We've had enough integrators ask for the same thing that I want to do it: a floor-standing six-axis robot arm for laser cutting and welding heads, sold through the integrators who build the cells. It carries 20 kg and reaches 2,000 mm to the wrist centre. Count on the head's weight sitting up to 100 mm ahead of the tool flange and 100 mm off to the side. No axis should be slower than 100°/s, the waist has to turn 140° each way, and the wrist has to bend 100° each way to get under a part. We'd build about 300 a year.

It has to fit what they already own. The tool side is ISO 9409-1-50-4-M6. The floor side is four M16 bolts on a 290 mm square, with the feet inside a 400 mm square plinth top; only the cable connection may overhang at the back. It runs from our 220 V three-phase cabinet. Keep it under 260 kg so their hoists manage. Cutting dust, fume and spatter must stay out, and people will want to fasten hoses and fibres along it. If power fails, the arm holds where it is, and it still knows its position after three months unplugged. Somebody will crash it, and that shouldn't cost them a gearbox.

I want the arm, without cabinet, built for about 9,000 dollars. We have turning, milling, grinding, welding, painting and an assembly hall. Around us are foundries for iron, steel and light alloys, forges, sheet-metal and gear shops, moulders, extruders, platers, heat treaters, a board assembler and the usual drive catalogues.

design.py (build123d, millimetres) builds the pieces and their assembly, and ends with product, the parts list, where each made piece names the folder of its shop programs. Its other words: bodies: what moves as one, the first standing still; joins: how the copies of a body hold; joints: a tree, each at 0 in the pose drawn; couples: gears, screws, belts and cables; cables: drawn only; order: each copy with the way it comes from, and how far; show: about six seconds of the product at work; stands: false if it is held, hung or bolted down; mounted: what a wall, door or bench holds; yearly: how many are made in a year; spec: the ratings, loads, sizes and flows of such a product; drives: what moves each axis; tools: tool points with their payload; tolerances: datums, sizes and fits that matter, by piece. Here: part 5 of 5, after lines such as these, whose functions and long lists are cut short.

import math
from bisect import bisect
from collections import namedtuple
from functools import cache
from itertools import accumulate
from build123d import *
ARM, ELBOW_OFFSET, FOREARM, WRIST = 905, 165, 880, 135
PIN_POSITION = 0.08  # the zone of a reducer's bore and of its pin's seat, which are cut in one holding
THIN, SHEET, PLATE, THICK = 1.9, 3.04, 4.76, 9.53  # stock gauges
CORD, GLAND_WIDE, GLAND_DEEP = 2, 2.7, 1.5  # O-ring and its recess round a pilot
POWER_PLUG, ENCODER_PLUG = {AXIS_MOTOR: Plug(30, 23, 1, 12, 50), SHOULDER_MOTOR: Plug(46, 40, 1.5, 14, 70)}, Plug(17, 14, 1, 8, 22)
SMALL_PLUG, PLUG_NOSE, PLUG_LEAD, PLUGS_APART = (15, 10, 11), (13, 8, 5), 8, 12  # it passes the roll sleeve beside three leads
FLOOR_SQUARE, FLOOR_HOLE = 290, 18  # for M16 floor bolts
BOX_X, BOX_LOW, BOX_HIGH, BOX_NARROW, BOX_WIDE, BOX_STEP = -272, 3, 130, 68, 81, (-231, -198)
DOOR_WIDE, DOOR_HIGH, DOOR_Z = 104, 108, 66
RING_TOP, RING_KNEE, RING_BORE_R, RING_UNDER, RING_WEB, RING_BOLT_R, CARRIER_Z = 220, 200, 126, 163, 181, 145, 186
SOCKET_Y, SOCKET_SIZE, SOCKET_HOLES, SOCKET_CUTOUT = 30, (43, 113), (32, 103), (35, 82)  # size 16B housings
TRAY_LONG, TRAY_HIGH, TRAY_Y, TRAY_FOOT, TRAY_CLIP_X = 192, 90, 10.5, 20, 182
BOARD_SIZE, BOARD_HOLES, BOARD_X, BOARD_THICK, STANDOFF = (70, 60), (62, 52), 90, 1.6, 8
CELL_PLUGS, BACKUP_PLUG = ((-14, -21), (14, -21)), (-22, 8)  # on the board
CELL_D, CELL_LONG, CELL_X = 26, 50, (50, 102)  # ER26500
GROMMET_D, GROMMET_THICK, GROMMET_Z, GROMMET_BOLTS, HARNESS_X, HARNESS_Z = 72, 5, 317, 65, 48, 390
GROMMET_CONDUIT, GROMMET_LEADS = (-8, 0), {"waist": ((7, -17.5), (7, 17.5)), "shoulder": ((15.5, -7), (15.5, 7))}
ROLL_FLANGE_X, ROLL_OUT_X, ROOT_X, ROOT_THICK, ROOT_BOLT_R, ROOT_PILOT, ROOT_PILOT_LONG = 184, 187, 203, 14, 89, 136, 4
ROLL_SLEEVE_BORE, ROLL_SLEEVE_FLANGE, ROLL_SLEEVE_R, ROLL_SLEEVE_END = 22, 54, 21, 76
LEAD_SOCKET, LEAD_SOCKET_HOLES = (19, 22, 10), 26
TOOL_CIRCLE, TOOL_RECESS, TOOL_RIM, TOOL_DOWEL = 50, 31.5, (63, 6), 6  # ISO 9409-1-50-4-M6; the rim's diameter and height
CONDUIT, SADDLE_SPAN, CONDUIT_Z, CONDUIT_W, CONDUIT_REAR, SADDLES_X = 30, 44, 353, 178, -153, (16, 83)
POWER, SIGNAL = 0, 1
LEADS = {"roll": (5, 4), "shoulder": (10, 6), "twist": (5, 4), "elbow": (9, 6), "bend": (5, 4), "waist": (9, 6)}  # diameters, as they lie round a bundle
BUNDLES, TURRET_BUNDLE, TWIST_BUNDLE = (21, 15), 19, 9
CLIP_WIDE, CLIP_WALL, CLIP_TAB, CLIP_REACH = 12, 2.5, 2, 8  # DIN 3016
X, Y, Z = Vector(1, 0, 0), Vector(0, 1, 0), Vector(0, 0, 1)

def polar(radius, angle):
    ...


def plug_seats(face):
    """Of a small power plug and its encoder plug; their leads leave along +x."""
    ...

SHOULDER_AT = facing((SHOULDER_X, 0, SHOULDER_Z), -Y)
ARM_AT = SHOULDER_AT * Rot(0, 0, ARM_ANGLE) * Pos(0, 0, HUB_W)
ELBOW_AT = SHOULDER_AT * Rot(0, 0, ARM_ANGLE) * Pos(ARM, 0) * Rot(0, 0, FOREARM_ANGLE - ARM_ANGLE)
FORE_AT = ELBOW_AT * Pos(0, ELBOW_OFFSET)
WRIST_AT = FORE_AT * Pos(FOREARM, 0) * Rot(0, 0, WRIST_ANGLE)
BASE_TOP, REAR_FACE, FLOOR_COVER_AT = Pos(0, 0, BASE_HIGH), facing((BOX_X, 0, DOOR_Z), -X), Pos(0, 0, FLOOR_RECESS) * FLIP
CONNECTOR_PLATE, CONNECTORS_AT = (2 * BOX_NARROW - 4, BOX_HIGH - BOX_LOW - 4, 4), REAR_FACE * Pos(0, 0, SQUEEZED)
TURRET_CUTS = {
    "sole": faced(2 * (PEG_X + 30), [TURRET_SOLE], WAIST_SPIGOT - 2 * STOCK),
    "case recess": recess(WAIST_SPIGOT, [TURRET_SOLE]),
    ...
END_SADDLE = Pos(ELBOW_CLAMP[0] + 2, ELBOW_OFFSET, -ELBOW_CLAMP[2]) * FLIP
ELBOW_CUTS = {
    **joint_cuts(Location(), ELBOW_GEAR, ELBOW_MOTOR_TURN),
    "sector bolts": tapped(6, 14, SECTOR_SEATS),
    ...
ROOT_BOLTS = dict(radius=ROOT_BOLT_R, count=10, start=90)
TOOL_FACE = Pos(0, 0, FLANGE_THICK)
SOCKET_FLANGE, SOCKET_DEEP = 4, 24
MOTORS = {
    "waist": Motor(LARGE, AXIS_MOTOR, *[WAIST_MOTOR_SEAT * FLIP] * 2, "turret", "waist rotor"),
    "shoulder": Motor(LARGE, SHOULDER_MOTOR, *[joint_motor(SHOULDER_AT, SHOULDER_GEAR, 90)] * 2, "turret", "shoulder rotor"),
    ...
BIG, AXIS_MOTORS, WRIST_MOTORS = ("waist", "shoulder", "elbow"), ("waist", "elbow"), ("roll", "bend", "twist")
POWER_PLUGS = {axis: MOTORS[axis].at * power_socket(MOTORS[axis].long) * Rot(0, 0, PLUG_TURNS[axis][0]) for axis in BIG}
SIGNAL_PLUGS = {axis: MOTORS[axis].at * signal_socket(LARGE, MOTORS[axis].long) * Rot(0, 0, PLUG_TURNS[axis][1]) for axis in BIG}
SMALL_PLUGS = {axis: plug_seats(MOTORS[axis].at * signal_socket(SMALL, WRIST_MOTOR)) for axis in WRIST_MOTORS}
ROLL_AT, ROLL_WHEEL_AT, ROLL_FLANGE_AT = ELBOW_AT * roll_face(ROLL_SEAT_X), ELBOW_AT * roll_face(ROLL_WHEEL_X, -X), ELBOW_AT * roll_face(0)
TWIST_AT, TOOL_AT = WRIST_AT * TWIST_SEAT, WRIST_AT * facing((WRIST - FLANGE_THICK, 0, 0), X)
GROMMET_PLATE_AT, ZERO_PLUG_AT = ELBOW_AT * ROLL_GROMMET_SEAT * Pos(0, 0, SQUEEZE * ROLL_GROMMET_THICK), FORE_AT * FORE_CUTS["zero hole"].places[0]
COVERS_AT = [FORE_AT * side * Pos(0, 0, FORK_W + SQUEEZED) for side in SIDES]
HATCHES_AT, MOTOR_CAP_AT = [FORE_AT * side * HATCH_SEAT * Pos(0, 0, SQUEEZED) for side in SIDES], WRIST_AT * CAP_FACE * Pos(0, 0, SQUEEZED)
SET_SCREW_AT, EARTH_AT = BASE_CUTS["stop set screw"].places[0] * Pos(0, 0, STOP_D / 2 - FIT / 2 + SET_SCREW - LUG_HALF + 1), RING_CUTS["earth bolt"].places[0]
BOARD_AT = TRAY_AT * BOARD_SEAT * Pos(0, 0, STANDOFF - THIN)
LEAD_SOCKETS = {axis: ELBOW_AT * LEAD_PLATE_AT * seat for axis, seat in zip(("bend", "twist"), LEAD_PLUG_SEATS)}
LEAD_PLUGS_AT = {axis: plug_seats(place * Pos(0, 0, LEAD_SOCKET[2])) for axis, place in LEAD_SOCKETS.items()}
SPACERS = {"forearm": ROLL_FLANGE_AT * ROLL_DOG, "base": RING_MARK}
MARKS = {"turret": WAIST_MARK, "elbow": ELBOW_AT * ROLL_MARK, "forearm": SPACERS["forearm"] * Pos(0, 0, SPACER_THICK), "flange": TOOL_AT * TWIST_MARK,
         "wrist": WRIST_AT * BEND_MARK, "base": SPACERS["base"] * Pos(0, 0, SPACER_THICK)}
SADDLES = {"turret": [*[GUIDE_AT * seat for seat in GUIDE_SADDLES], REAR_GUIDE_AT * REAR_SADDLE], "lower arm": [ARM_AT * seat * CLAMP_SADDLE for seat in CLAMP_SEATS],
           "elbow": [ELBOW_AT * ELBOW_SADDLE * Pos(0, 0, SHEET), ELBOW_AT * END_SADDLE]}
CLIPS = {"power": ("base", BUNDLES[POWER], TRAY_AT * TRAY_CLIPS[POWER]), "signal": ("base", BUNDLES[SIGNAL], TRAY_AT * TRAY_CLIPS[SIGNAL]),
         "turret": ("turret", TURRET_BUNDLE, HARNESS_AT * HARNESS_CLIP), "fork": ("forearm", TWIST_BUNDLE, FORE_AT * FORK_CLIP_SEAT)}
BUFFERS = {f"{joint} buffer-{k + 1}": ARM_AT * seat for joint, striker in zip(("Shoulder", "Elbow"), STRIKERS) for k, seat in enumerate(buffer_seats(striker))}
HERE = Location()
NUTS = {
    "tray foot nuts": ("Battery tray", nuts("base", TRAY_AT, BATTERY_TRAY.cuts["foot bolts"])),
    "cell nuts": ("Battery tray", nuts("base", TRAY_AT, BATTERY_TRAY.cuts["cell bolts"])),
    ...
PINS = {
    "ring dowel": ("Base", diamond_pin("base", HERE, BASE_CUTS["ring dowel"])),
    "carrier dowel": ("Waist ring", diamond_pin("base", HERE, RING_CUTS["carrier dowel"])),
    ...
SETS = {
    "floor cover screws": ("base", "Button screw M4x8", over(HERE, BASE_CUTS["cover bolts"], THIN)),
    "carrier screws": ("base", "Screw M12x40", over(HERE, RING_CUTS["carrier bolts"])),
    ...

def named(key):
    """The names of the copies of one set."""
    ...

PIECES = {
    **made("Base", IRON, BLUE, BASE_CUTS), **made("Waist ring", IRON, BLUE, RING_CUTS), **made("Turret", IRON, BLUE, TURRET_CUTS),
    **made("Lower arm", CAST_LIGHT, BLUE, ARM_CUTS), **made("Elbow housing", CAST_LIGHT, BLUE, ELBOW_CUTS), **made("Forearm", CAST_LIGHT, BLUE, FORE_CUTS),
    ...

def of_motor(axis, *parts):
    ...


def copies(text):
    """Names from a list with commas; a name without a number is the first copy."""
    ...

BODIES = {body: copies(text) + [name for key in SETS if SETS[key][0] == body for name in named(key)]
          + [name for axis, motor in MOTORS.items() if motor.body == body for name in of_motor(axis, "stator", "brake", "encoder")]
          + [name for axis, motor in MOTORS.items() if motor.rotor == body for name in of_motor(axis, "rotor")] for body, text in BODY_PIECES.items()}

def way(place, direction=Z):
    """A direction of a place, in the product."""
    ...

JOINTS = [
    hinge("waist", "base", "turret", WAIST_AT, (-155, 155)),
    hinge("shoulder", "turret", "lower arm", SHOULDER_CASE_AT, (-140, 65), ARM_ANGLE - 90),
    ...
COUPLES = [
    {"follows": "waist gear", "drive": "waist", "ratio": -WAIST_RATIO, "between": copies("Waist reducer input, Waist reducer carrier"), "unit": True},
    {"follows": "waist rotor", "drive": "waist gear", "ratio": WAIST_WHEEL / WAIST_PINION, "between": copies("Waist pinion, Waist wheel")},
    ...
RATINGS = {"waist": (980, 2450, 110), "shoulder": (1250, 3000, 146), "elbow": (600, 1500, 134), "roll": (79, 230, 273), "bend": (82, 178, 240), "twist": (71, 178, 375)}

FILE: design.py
JOINS = [[*copies(names), how] for how, pairs in {
    "press": ("Waist gear bearing inner, Waist wheel", "Waist seal, Turret", "Roll gear bearing inner, Roll wheel", "Roll seal, Elbow housing", "Trunnion bearing outer, Wrist housing",
              "Cap bearing outer, Bearing cap", "Pilot bearing inner, Input shaft", "Zero plug, Forearm", *[f"{name}, Battery tray" for name in named("standoffs")],
              *[f"{name}, {piece}" for key, (piece, _) in (NUTS | PINS).items() for name in named(key)]),
    "snap": (*[f"Wrist motor plug-{k + 1}, Wrist motor encoder-{k // 2 + 1}" for k in range(6)], *[f"Lead plug-{k + 1}, Lead socket-{k // 2 + 1}" for k in range(4)]),
    "tie": [f"Cable tie-{k}, Wrist motor brake-{k}" for k in (1, 2, 3)],
    "clamp": ("Cell-1, Cell clip-1", "Cell-2, Cell clip-2")}.items() for names in pairs]


def put(names, place=None, direction=Z, travel=60):
    return {"put": copies(names) if isinstance(names, str) else names, **({"from": way(place, direction), "travel": travel} if place else {})}


def fit(*keys, travel=80):
    """A step for each set of standard parts, which come along their own axes."""
    return [put(named(key), SETS[key][2][0], Z, travel) for key in keys]


def group(name, steps, place, direction=Z, travel=120):
    return [{"group": name, "steps": steps}, put([f"@{name}"], place, direction, travel)]


def motor_unit(axis, *steps, travel=120):
    """A motor with its key and what sits on its shaft, brought in shaft first."""
    return group(f"{axis} motor", [put(of_motor(axis)), *fit(f"{axis} key", travel=20), *steps], MOTORS[axis].at, -Z, travel)


def with_nuts(sheet, place, direction=Z, travel=60):
    return group(sheet.lower(), [put(sheet), *fit(f"{sheet.lower()} nuts", travel=10)], place, direction, travel)


def cycloid_parts(piece):
    return f"{piece} reducer case, {piece} reducer carrier, {piece} main bearing-1, {piece} main bearing-2, {piece} reducer seal"


def wave_parts(piece):
    return f"{piece} reducer case, {piece} reducer output, {piece} cross roller, {piece} wave generator"


def rings(piece):
    return f"{piece} bearing inner, {piece} bearing outer"


def saddles(body, first):
    return [step for k, place in enumerate(SADDLES[body]) for step in (put(f"Saddle-{first + k}", place), *fit(f"{body} saddle screws {k}", travel=40))]


def clip(name):
    return fit(f"{name} clip", f"{name} clip screw", travel=20)


def plugged(axis):
    """A small motor's two plugs, and the tie that holds their leads."""
    k = WRIST_MOTORS.index(axis)
    return [put(f"Wrist motor plug-{2 * k + 1}, Wrist motor plug-{2 * k + 2}", SMALL_PLUGS[axis][POWER], Z, 10), {"put": [f"Cable tie-{k + 1}"], "in_place": "tied"}]


def hub_screws(hub):
    return fit(*[f"{hub} {size} {parts}" for size in ("small", "large") for parts in ("washers", "screws")], travel=140)


def mark(body):
    spacer = [put(f"Mark spacer-{list(SPACERS).index(body) + 1}", MARKS[body], Z, 20)] if body in SPACERS else []
    return [*spacer, put(f"Zero mark-{list(MARKS).index(body) + 1}", MARKS[body], Z, 20), *fit(f"{body} mark screws", travel=25)]


# No step names the cables, the belt's tension or the grease: the leads are drawn in with their plugs on, ahead of the steps that plug, tie or clip them;
# the belt is tensioned on the motor plate's slots; the strain wave units of the wrist are greased as they go in, and the other gear rooms last, through their plugs
ORDER = [
    put("Base"), put("Stop pin", HERE, -X), put("Set screw", HERE, Y, 20), *fit("ring dowel"),
    *group("waist ring", [put("Waist ring"), *fit("carrier dowel", "drain plug"), put("Earth lug", EARTH_AT, Z, 20), *fit("earth screw")], HERE), *fit("ring screws", travel=120),
    *group("waist", [
        put("Waist reducer case, Waist reducer carrier, Waist reducer input, Waist main bearing-1, Waist main bearing-2"),
        *group("waist wheel", [put("Waist wheel"), put(rings("Waist gear"), HERE)], HERE), *fit("wheel screws"), put(named("waist case ring"), HERE, Z, 120),
        *group("turret", [put("Turret"), put("Waist seal", HERE, -Z, 100), put("Stop peg", HERE, -Z), *fit("peg screw", "waist case dowel", "shoulder case dowel", travel=100)], HERE), *fit("waist case screws")], HERE),
    *fit("carrier screws", "waist sleeve ring", travel=220), put("Waist sleeve", HERE, -Z, 320), *fit("waist sleeve screws", travel=180),
    put("Floor cover", FLOOR_COVER_AT, Z, 20), *fit("floor cover screws", travel=20),
    put("Waist grommet", HERE), *with_nuts("Harness bracket", HERE), *fit("harness bracket screws", "waist plug", "waist motor ring"),
    *motor_unit("waist", put("Waist pinion", HERE, -Z, 80), put("Large end washer", HERE, -Z), *fit("waist end screw")), *fit("waist motor screws", travel=240),
    *fit("shoulder case ring"), put(cycloid_parts("Shoulder"), SHOULDER_AT, Z, 140), *fit("shoulder case screws", "shoulder plug", "shoulder motor ring"),
    *motor_unit("shoulder", put("Shoulder reducer sun", SHOULDER_AT), *fit("shoulder end screw")), *fit("shoulder motor screws", travel=280),
    *group("lower arm", [put("Lower arm"), *[step for name, place in BUFFERS.items() for step in (put(name, place), *fit(f"{name} screws"))], *fit("shoulder hub dowel", "elbow hub dowel", "hub plugs", travel=120)], ARM_AT),
    *hub_screws("shoulder"),
    *group("elbow", [
        put("Elbow housing"), *fit("elbow case dowel", "elbow case ring", "elbow plugs", "roll vent plug"), put(cycloid_parts("Elbow"), ELBOW_AT, Z, 160), *fit("elbow case screws", "elbow motor ring"),
        *motor_unit("elbow", put("Elbow reducer sun", ELBOW_AT), *fit("elbow end screw")), *fit("elbow motor screws", travel=240), *fit("sector dowel", "sector pin"), put("Stop sector", ELBOW_AT), *fit("sector screws")], ARM_AT, -Z),
    *hub_screws("elbow"),
    put("Roll seal", ROLL_AT, Z, 130), *fit("roll case dowel", "roll case ring"),
    *group("roll reducer", [put(wave_parts("Roll")), put("Roll wheel", ROLL_WHEEL_AT), *fit("roll wheel screws"), put(rings("Roll gear"), ROLL_WHEEL_AT)], ROLL_AT),
    *fit("roll case screws"), *group("roll flange", [put("Roll flange"), *fit("forearm dowel", "roll output dowel", "roll output ring", "roll sleeve ring", travel=20)], ROLL_AT), *fit("roll flange screws"), put("Roll sleeve", ROLL_AT, Z, 160), *fit("roll sleeve screws"),
    *with_nuts("Lead plate", ROLL_AT, -Z), *fit("lead plate screws", travel=140), put("Lead socket-1, Lead socket-2", ELBOW_AT, Z, 80), *fit("lead socket screws", "roll motor ring"),
    *motor_unit("roll", put("Roll pinion", ROLL_AT), put("Small end washer", ROLL_AT), *fit("roll end screw")), *fit("roll motor screws", travel=140),
    *group("forearm", [
        put("Forearm"), *fit("bend case dowel"),
        *group("wrist", [put("Wrist housing"), *fit("bend output dowel", "twist case dowel"), *mark("wrist"), put(rings("Trunnion"), WRIST_AT, -Z)], FORE_AT, X, 200),
        *group("bend reducer", [
            put("Bend reducer case, Bend reducer output, Bend cross roller"),
            *group("input shaft", [put("Input shaft"), *fit("wave generator key", travel=20), put("Bend wave generator", FORE_AT, -Z), put("Hub spacer", FORE_AT, -Z), put(rings("Pilot"), FORE_AT, -Z)], FORE_AT)], FORE_AT),
        *group("bearing cap", [put("Bearing cap"), put(rings("Cap"), FORE_AT, -Z)], FORE_AT),
        *fit("bend case screws"), *fit("bend output screws", travel=180), put("Trunnion", FORE_AT, -Z, 80), *fit("trunnion screws"),
        *motor_unit("twist", travel=140), *fit("twist motor screws", travel=140), put(wave_parts("Twist"), TWIST_AT, Z, 100), *fit("twist case screws", "twist end screw", travel=100),
        *group("tool flange", [put("Tool flange"), *fit("twist output dowel", travel=20)], TWIST_AT), *fit("tool flange screws"), *mark("flange"), *plugged("twist"), *clip("fork"), put("Cap gasket", TWIST_AT, -Z), put("Motor cap", TWIST_AT, -Z), *fit("cap screws"),
        *fit("pulley key", travel=15), put("Shaft pulley", FORE_AT),
        *group("bend motor", [put(of_motor("bend")), *fit("bend key", travel=20), put("Motor plate", FORE_AT), *fit("bend motor screws", travel=140), put("Motor pulley", FORE_AT), *plugged("bend")], FORE_AT, Z, 180),
        put("Belt", FORE_AT), *fit("motor plate screws"), put("Pulley washer-1, Pulley washer-2", FORE_AT), *fit("bend end screw", "pulley screw")], FORE_AT, X),
    *[{"put": [name], "path": [way(place, 32 * Z), way(ROLL_AT, 120 * Vector(*polar(1, ROOT_BOLTS["start"] + 360 * k / ROOT_BOLTS["count"])))]}
      for k, (name, place) in enumerate(zip(named("forearm screws"), SETS["forearm screws"][2]))],
    put("Roll grommet", GROMMET_PLATE_AT, Z, 30), put("Grommet plate", GROMMET_PLATE_AT, Z, 30), *fit("roll grommet screws", travel=40),
    *with_nuts("Conduit guide", HERE, Z, 20), *fit("guide screws"), *with_nuts("Rear guide", HERE, Z, 40), *fit("rear guide screws"), *saddles("turret", 1),
    *with_nuts("Clamp plate-1", ARM_AT, Z, 90), *with_nuts("Clamp plate-2", ARM_AT, Z, 90), *fit("clamp plate screws"), *saddles("lower arm", 4),
    put("Saddle plate", SADDLES["elbow"][0]), *saddles("elbow", 6), put("Lead plug-1, Lead plug-2, Lead plug-3, Lead plug-4", ELBOW_AT), *plugged("roll"), *clip("turret"),
    *[put(name, POWER_PLUGS[axis], Z, 25) for name, axis in zip(("Power plug-1", "Shoulder power plug", "Power plug-2"), BIG)],
    *[put(f"Encoder plug-{k + 1}", SIGNAL_PLUGS[axis], Z, 25) for k, axis in enumerate(BIG)], put("Connector gasket", REAR_FACE),
    *group("connector plate", [
        put("Battery tray"), *fit("tray foot nuts", "cell nuts", travel=10), *[put([name], place, Z, 10) for name, place in zip(named("tray clip nuts"), SETS["tray clip nuts"][2])],
        put(named("standoffs"), BOARD_AT, -Z), put("Battery board", BOARD_AT), *fit("board screws"), put("Cell-1, Cell-2", BOARD_AT, -Z), put("Cell clip-1, Cell clip-2", BOARD_AT, -Z),
        *fit("cell screws"), put("Connector plate", REAR_FACE), *fit("tray screws"), put("Power socket, Power socket lever", REAR_FACE), put("Signal socket, Signal socket lever", REAR_FACE), *fit("socket screws"),
        *clip("power"), *clip("signal")], REAR_FACE, Z, TRAY_LONG + 20),
    *fit("plate screws"), put("Zero plug", ZERO_PLUG_AT, Z, 40),
    *[step for k, side in enumerate(("near", "far")) for step in (
        put(f"Cover gasket-{k + 1}", COVERS_AT[k]), put(f"Fork cover-{k + 1}", COVERS_AT[k]), *fit(f"{side} cover screws"),
        put(f"Hatch gasket-{k + 1}", HATCHES_AT[k]), put(f"Hatch-{k + 1}", HATCHES_AT[k]), *fit(f"{side} hatch screws"))],
    *mark("turret"), *mark("base"), *mark("elbow"), *mark("forearm"),
]

FRAMES = {"base": HERE, "turret": HERE, "lower arm": ARM_AT, "elbow": ELBOW_AT, "forearm": FORE_AT, "wrist": WRIST_AT}


def run(body, *points):
    """Points of a cable on one body, in that body's frame; three more numbers give its direction there."""
    return [(body, (FRAMES[body] * Pos(*p[:3])).position, Vector(way(FRAMES[body], Vector(*p[3:]))) if p[3:] else None) for p in points]


def at(body, place, point, direction):
    """A cable's point at a plug or clip."""
    return [(body, (place * Pos(*point)).position, Vector(way(place, direction)))]


def headed(*runs):
    """The points of several runs, each with its direction."""
    points = [p for part in runs for p in part]
    ahead = [(b[1] - a[1]).normalized() for a, b in zip(points, points[1:])]
    return [(body, point, (direction or ahead[max(k - 1, 0)] + ahead[min(k, len(ahead) - 1)]).normalized()) for k, (body, point, direction) in enumerate(points)]


def cable(d, *runs, finish="black rubber"):
    return {"d": d, "finish": finish, "through": headed(*runs)}


def lane(bundle, across, radius, angle):
    """The points of one lead, beside those of its bundle; the angle counts from the direction across at the first point."""
    points, last, (a, b) = [], bundle[0][2], polar(radius, angle)
    for body, point, ahead in bundle:
        across, last = across - (last + ahead) * (across.dot(ahead) / (1 + last.dot(ahead))), ahead
        points.append((body, point + across * a + ahead.cross(across) * b, ahead))
    return points


def clipped(body, k, direction):
    return at(body, SADDLES[body][k], (0, 0, CONDUIT / 2), direction)


def in_clip(name, direction, x=0, z=0):
    """Straight through a clip, at x, z from its middle."""
    body, d, seat = CLIPS[name]
    return [point for end in (-1, 1) for point in at(body, seat, Vector(x, 0, d / 2 + CLIP_WALL + z) + direction * (end * CLIP_WIDE / 2), direction)]


def motor_end(axis, kind):
    """A lead's last points, up to its plug on the motor."""
    body = MOTORS[axis].body
    if axis in WRIST_MOTORS:
        return [point for x in (30, SMALL_PLUG[0] / 2) for point in at(body, SMALL_PLUGS[axis][kind], (x, 0, PLUG_LEAD), -X)]
    place, plug = (SIGNAL_PLUGS[axis], ENCODER_PLUG) if kind == SIGNAL else (POWER_PLUGS[axis], POWER_PLUG[MOTORS[axis].long])
    return at(body, place, (0.8 * plug.d, 0, plug.long - 0.42 * plug.d), -X)


def from_base(axis, kind):
    """From its socket, through a clip on the tray, and round the base in a free loop, which takes the waist's turn and lets the connector plate come out."""
    side, y, k = (-1, 1)[kind], (-SOCKET_Y - 1, SOCKET_Y + 9)[kind], list(LEADS).index(axis)
    bundle = headed(run("base", (SOCKET_BACK_X, y, DOOR_Z, 1, 0, 0), (-160, y, DOOR_Z, 1, 0, 0)), in_clip(("power", "signal")[kind], -Y),
                    run("base", (-20, side * 56, 62), (40, side * 112, 56, 1, 0, 0), (98, side * 64, 50, 0, -side, 0), (48, side * 14, 56, -1, 0, 0.25), (0, side * 11, 112, 0, 0, 1), (0, side * 11, RING_UNDER, 0, 0, 1)))
    return lane(bundle, Z, (BUNDLES[kind] - LEADS[axis][kind]) / 2, 60 * (k - kind))


def to_turret(axis, kind, x, z):
    """Up the waist's sleeve, through the grommet, and through the clip above it at x, z."""
    return from_base(axis, kind) + run("turret", *[(*GROMMET_LEADS[axis][kind], high, 0, 0, 1) for high in (CONDUIT_START - 10, GROMMET_Z + 8)]) + in_clip("turret", Y, x, z)

def to_elbow(axis, kind):
    """Up the waist's sleeve and through the conduit, in which the elbow's power lead lies in the middle."""
    place = (CONDUIT / 4, 360 * CONDUIT_LEADS.index((axis, kind)) / len(CONDUIT_LEADS)) if (axis, kind) in CONDUIT_LEADS else (0, 0)
    return from_base(axis, kind) + lane(CONDUIT_RUN + run("elbow", (END_SADDLE.position.X - 42, CONDUIT_END - 42, END_SADDLE.position.Z - CONDUIT / 2, -1, 0, 0)), X, *place)


def to_lead_socket(axis, kind, *points):
    """Round the back of the elbow, with its sister beside it."""
    pair_of = headed(run("elbow", *points))
    return to_elbow(axis, kind) + lane(pair_of, Vector(way(ELBOW_AT, Y)), 2.5, 180 * kind) + at("elbow", plug_seats(LEAD_SOCKETS[axis])[kind], (LEAD_SOCKET[0] / 2, 0, LEAD_SOCKET[2] - 4), -X)


def to_forearm(axis, kind, rear, y, w):
    """From its plug on the lead plate, round that plate at rear, and through the roll sleeve at y, w."""
    start = at("elbow", LEAD_PLUGS_AT[axis][kind], (SMALL_PLUG[0] / 2, 0, PLUG_LEAD), X)
    high = (ELBOW_AT.inverse() * LEAD_PLUGS_AT[axis][kind]).position.Y
    return start + run("elbow", (rear + 28, high, 57), (rear, (high + ELBOW_OFFSET + y) / 2, 28), (rear + 28, ELBOW_OFFSET + y, w, 1, 0, 0), (ROLL_SLEEVE_END, ELBOW_OFFSET + y, w, 1, 0, 0)) + run("forearm", (ROOT_X + 12, y, w, 1, 0, 0))


def to_bend(y):
    """In waves, so that the bend motor comes out of the fork with its plugs on."""
    return run("forearm", (290, 36 + y, 14), (370, -32 + y, 18), (450, 32 + y, 20), (530, -32 + y, 20), (600, 22 + y, 22), (662, y, 24, 1, 0, 0))


def to_twist(side):
    """Under the bend motor to the clip, in a loose coil under the far cover, which takes the bend's turn, and in through the trunnion."""
    coil = [(FOREARM + polar(r + 2.5 * side, angle)[0], polar(r + 2.5 * side, angle)[1], w) for r, angle, w in COIL]
    return (run("forearm", (420, -2.5 * side - 10, -24), (660, -2.5 * side - 16, -44), (722, -2.5 * side - 20, -62), (760, -2.5 * side - 25, -78)) + in_clip("fork", Y, -2.2 * side)
            + run("forearm", *coil) + run("wrist", (0, 3 * side, -54, 0, 0, 1), (-22, PLUGS_APART / 2 * side, -33, -1, 0, 0)))


def motor_lead(axis, kind, *runs):
    return cable(LEADS[axis][kind], *runs, motor_end(axis, kind))


def on_board(point, way):
    return at("base", BOARD_AT, (*point, BOARD_THICK), Z * way)


CONDUIT_START, CONDUIT_END, SOCKET_BACK_X = GROMMET_Z - 16, ELBOW_OFFSET - 22, CONNECTORS_AT.position.X - PLATE + SOCKET_DEEP
CONDUIT_RUN = headed(
    run("turret", (*GROMMET_CONDUIT, CONDUIT_START, 0, 0, 1), (*GROMMET_CONDUIT, 362, 0, 0, 1), (-64, 12, 420, -1, 0.2, 0), (-119, 20, 387, -1, 0, -1)), clipped("turret", 2, -Y),
    run("turret", (-128, -130, CONDUIT_Z), (-40, -CONDUIT_W, CONDUIT_Z, 1, 0, 0)), clipped("turret", 0, -Y), clipped("turret", 1, -Y), run("turret", (150, -194, 382)),
    run("lower arm", (-12, -3, 70)), clipped("lower arm", 0, -Y), run("lower arm", (170, 28, 54), (460, 50, 52), (720, 36, 54)), clipped("lower arm", 1, Y),
    run("elbow", (8, -10, 184), (69, 81, 182), (128, 176, 132)), clipped("elbow", 0, Y), run("elbow", (146, 284, 0, 0, 0, -1), (146, 249, -84, 0, -1, -1)), clipped("elbow", 1, Y),
    run("elbow", (END_SADDLE.position.X, CONDUIT_END, END_SADDLE.position.Z - CONDUIT / 2, 0, -1, 0)))
CONDUIT_LEADS = [("elbow", SIGNAL), ("twist", SIGNAL), ("twist", POWER), ("bend", SIGNAL), ("bend", POWER), ("roll", POWER), ("roll", SIGNAL)]
COIL = ((50, -95, -86), (50, -30, -87), (50, 35, -88), (49, 100, -90), (48, 165, -94), (46, 230, -99), (44, 295, -104), (41, 360, -108), (35, 425, -109), (26, 490, -106), (17, 555, -95), (8, 620, -76))  # radius, angle, depth
# Supply: the cabinet (three-phase 220 V, 6 kVA) holds the breaker, the 24 V fuse, the six servo drivers, the contactors and the two-channel stop circuit. The stop button and
# the gate of the robot's fence open both contactors and the drivers' safe-torque-off inputs and take the 24 V off the brakes, which close by spring. Its cables end at the two sockets.
# Earth: a wire of its own from the power socket to the waist ring, and a core of each power lead to its motor and so to the link that carries it. The lower arm holds only sheathed cables in conduit.
# Rails: motor phases, 220 V from each driver, through the power socket; brakes, 24 V 3.5 A from the cabinet's brake relays, through the power socket's 10 A contacts;
# encoders, 5 V 0.9 A with RS-485 from each driver, through the signal socket; encoder backup, 3.6 V under 1 mA from the two cells through the battery board.
# Each driver is set to its motor's peak current, and gives it for 3 s at most. Each encoder lead has 3 pairs.
#   waist     2 kW, 10 A (28 A peak), 30 A driver, brake 0.8 A: 40 A contacts, power lead 4 x 1.5 + 2 x 0.5 mm2, 30 A plug
#   shoulder  3 kW, 14 A (40 A peak), 50 A driver, brake 0.8 A: 40 A contacts, power lead 4 x 2.5 + 2 x 0.5 mm2, 70 A plug
#   elbow     as waist, through the conduit
#   roll      400 W, 2.8 A (8.4 A peak), 15 A driver, brake 0.3 A: 10 A contacts, power lead 4 x 0.5 + 2 x 0.2 mm2 through the conduit, 10 A plug
#   bend      as roll, and on through the first lead socket and the roll sleeve
#   twist     as roll, and on through the second lead socket, the roll sleeve and the trunnion
# The leads are PUR robot cable for 360 degrees of twist a metre. The sockets' modules pass the waist's sleeve on their leads.
# The braid that sheathes the leads in both sleeves, the forearm and the trunnion is not drawn, nor are the putty and tape at the conduit's end
CABLES = [
    cable(CONDUIT, CONDUIT_RUN, finish="#2a2a2a plastic"),
    motor_lead("waist", POWER, to_turret("waist", POWER, 2, 4.5), run("turret", (16, 4, 438), (-40, 28, 464), (-102, 48, 475))),
    motor_lead("waist", SIGNAL, to_turret("waist", SIGNAL, -5.5, 3), run("turret", (16, 24, 434), (-8, 38, 466), (-26, 40, 502), (-48, 56, 532))),
    motor_lead("shoulder", POWER, to_turret("shoulder", POWER, 1.5, -4.5), run("turret", (58, 28, 434), (90, 74, 408), (122, 146, 368))),
    motor_lead("shoulder", SIGNAL, to_turret("shoulder", SIGNAL, -6, -3), run("turret", (50, 34, 434), (82, 78, 420), (112, 180, 406), (140, 274, 424))),
    motor_lead("elbow", POWER, to_elbow("elbow", POWER), run("elbow", (30, 104, -120), (-46, 100, -110, -1, 0, 0), (-84, 102, -147, 0, 0, -1))),
    motor_lead("elbow", SIGNAL, to_elbow("elbow", SIGNAL), run("elbow", (20, 116, -134), (-46, 110, -140), (-66, 84, -196), (-54, 52, -236))),
    motor_lead("roll", POWER, to_elbow("roll", POWER), run("elbow", (62, 134, -106), (40, 206, -66))),
    motor_lead("roll", SIGNAL, to_elbow("roll", SIGNAL), run("elbow", (60, 138, -114), (32, 198, -70))),
    *[cable(LEADS["bend"][kind], to_lead_socket("bend", kind, (30, 116, -100, -1, 0, 0.3), (-40, 156, -48), (-58, 194, 8), (-30, 216, 42), (8, 203, 47, 1, 0, 0))) for kind in (POWER, SIGNAL)],
    *[cable(LEADS["twist"][kind], to_lead_socket("twist", kind, (20, 100, -100, -1, 0, 0.3), (-46, 130, -44), (-64, 134, 14), (-32, 146, 47, 1, 0.6, 0))) for kind in (POWER, SIGNAL)],
    motor_lead("bend", POWER, to_forearm("bend", POWER, -34, 3.5, -3.5), to_bend(-6)),
    motor_lead("bend", SIGNAL, to_forearm("bend", SIGNAL, -28, 3.5, 3.5), to_bend(6)),
    motor_lead("twist", POWER, to_forearm("twist", POWER, -20, -3.5, 3.5), to_twist(1)),
    motor_lead("twist", SIGNAL, to_forearm("twist", SIGNAL, -26, -3.5, -3.5), to_twist(-1)),
    # earth, in a loop that is longer than the way of the connector plate
    cable(4, run("base", (SOCKET_BACK_X, -SOCKET_Y, 100, 1, 0, 0), (-150, -SOCKET_Y, 100, 1, 0, 0), (-40, -36, 106), (60, -50, 114), (50, -104, 122), (-40, -106, 132), (-98, -62, 150)), at("base", EARTH_AT, (17, 0, 2.7), -X), finish="#9acd32 plastic"),
    # encoder backup
    *[cable(2.5, run("base", (BOX_X + x, TRAY_Y - THIN - CELL_D / 2, DOOR_Z + CELL_LONG / 2, 0, 0, 1), ((BOX_X + x + BOX_X + BOARD_X + plug[0]) / 2, TRAY_Y, DOOR_Z + TRAY_HIGH / 2 + 4, 0, 1, 0),
                     (BOX_X + BOARD_X + plug[0], 31, DOOR_Z + 34, 0, 0, -1)), on_board(plug, -1), finish="red plastic") for x, plug in zip(CELL_X, CELL_PLUGS)],
    cable(3, on_board(BACKUP_PLUG, 1), run("base", (-217, SOCKET_Y + 1, 56, -1, 0, -0.2), (SOCKET_BACK_X, SOCKET_Y - 2, 42, -1, 0, 0)), finish="red plastic"),
]


def close_places(cuts, face, *holes):
    """The tolerances of a housing: face and the first two holes are its datums, and all the holes are H7 and closely placed."""
    middles = [(cuts[name].places[0] * Pos(0, 0, -cuts[name].depth / 2)).position for name in holes]
    seat = cuts[face].places[0] * Pos(0, cuts[holes[0]].d / 2 + 2 * GLAND_WIDE)
    return {"datums": [seat.position, *middles[:2]], "features": [{"at": middle, "d": cuts[name].d, "size": "H7", "position": PIN_POSITION} for name, middle in zip(holes, middles)]}


product = {
    "name": "Six-axis industrial robot arm, 20 kg, 2000 mm",
    "yearly": 300,
    "pieces": PIECES,
    "bodies": BODIES,
    "joins": JOINS,
    "joints": JOINTS,
    "couples": COUPLES,
    "drives": [{"joint": axis, "by": of_motor(axis, "stator", "rotor"), "rated": rated, "peak": peak, "speed": speed, "brake": True} for axis, (rated, peak, speed) in RATINGS.items()],
    "tools": [{"on": "Tool flange-1", "at": (TOOL_AT * TOOL_FACE).position, "payload_kg": 20}],
    "tolerances": {"Turret": close_places(TURRET_CUTS, "sole", "case bore", "case dowel", "reducer bore", "reducer dowel"),
                   "Elbow housing": close_places(ELBOW_CUTS, "reducer face", "reducer bore", "reducer dowel")},
    "cables": CABLES,
    "order": ORDER,
    "show": [
        {"move": {"waist": -35, "shoulder": -46, "elbow": -8, "bend": 34}, "seconds": 1.5},
        {"move": {"waist": 35, "roll": 25, "twist": 180}, "seconds": 1.6, "steady": True},
        {"move": {"shoulder": -26, "elbow": -36, "roll": -60, "bend": 125, "twist": -180}, "seconds": 1.4},
        {"move": {"waist": 0, "shoulder": 0, "elbow": 0, "roll": 0, "bend": 0, "twist": 0}, "seconds": 1.5},
    ],
    "stands": False,
    "mounted": ["Base-1"],
    "spec": {"grams": 230000,
             "volts": 220, "mates": [["Tool flange-1", f"PCD {TOOL_CIRCLE}"], ["Base-1", f"holes {FLOOR_SQUARE}"]]},
}
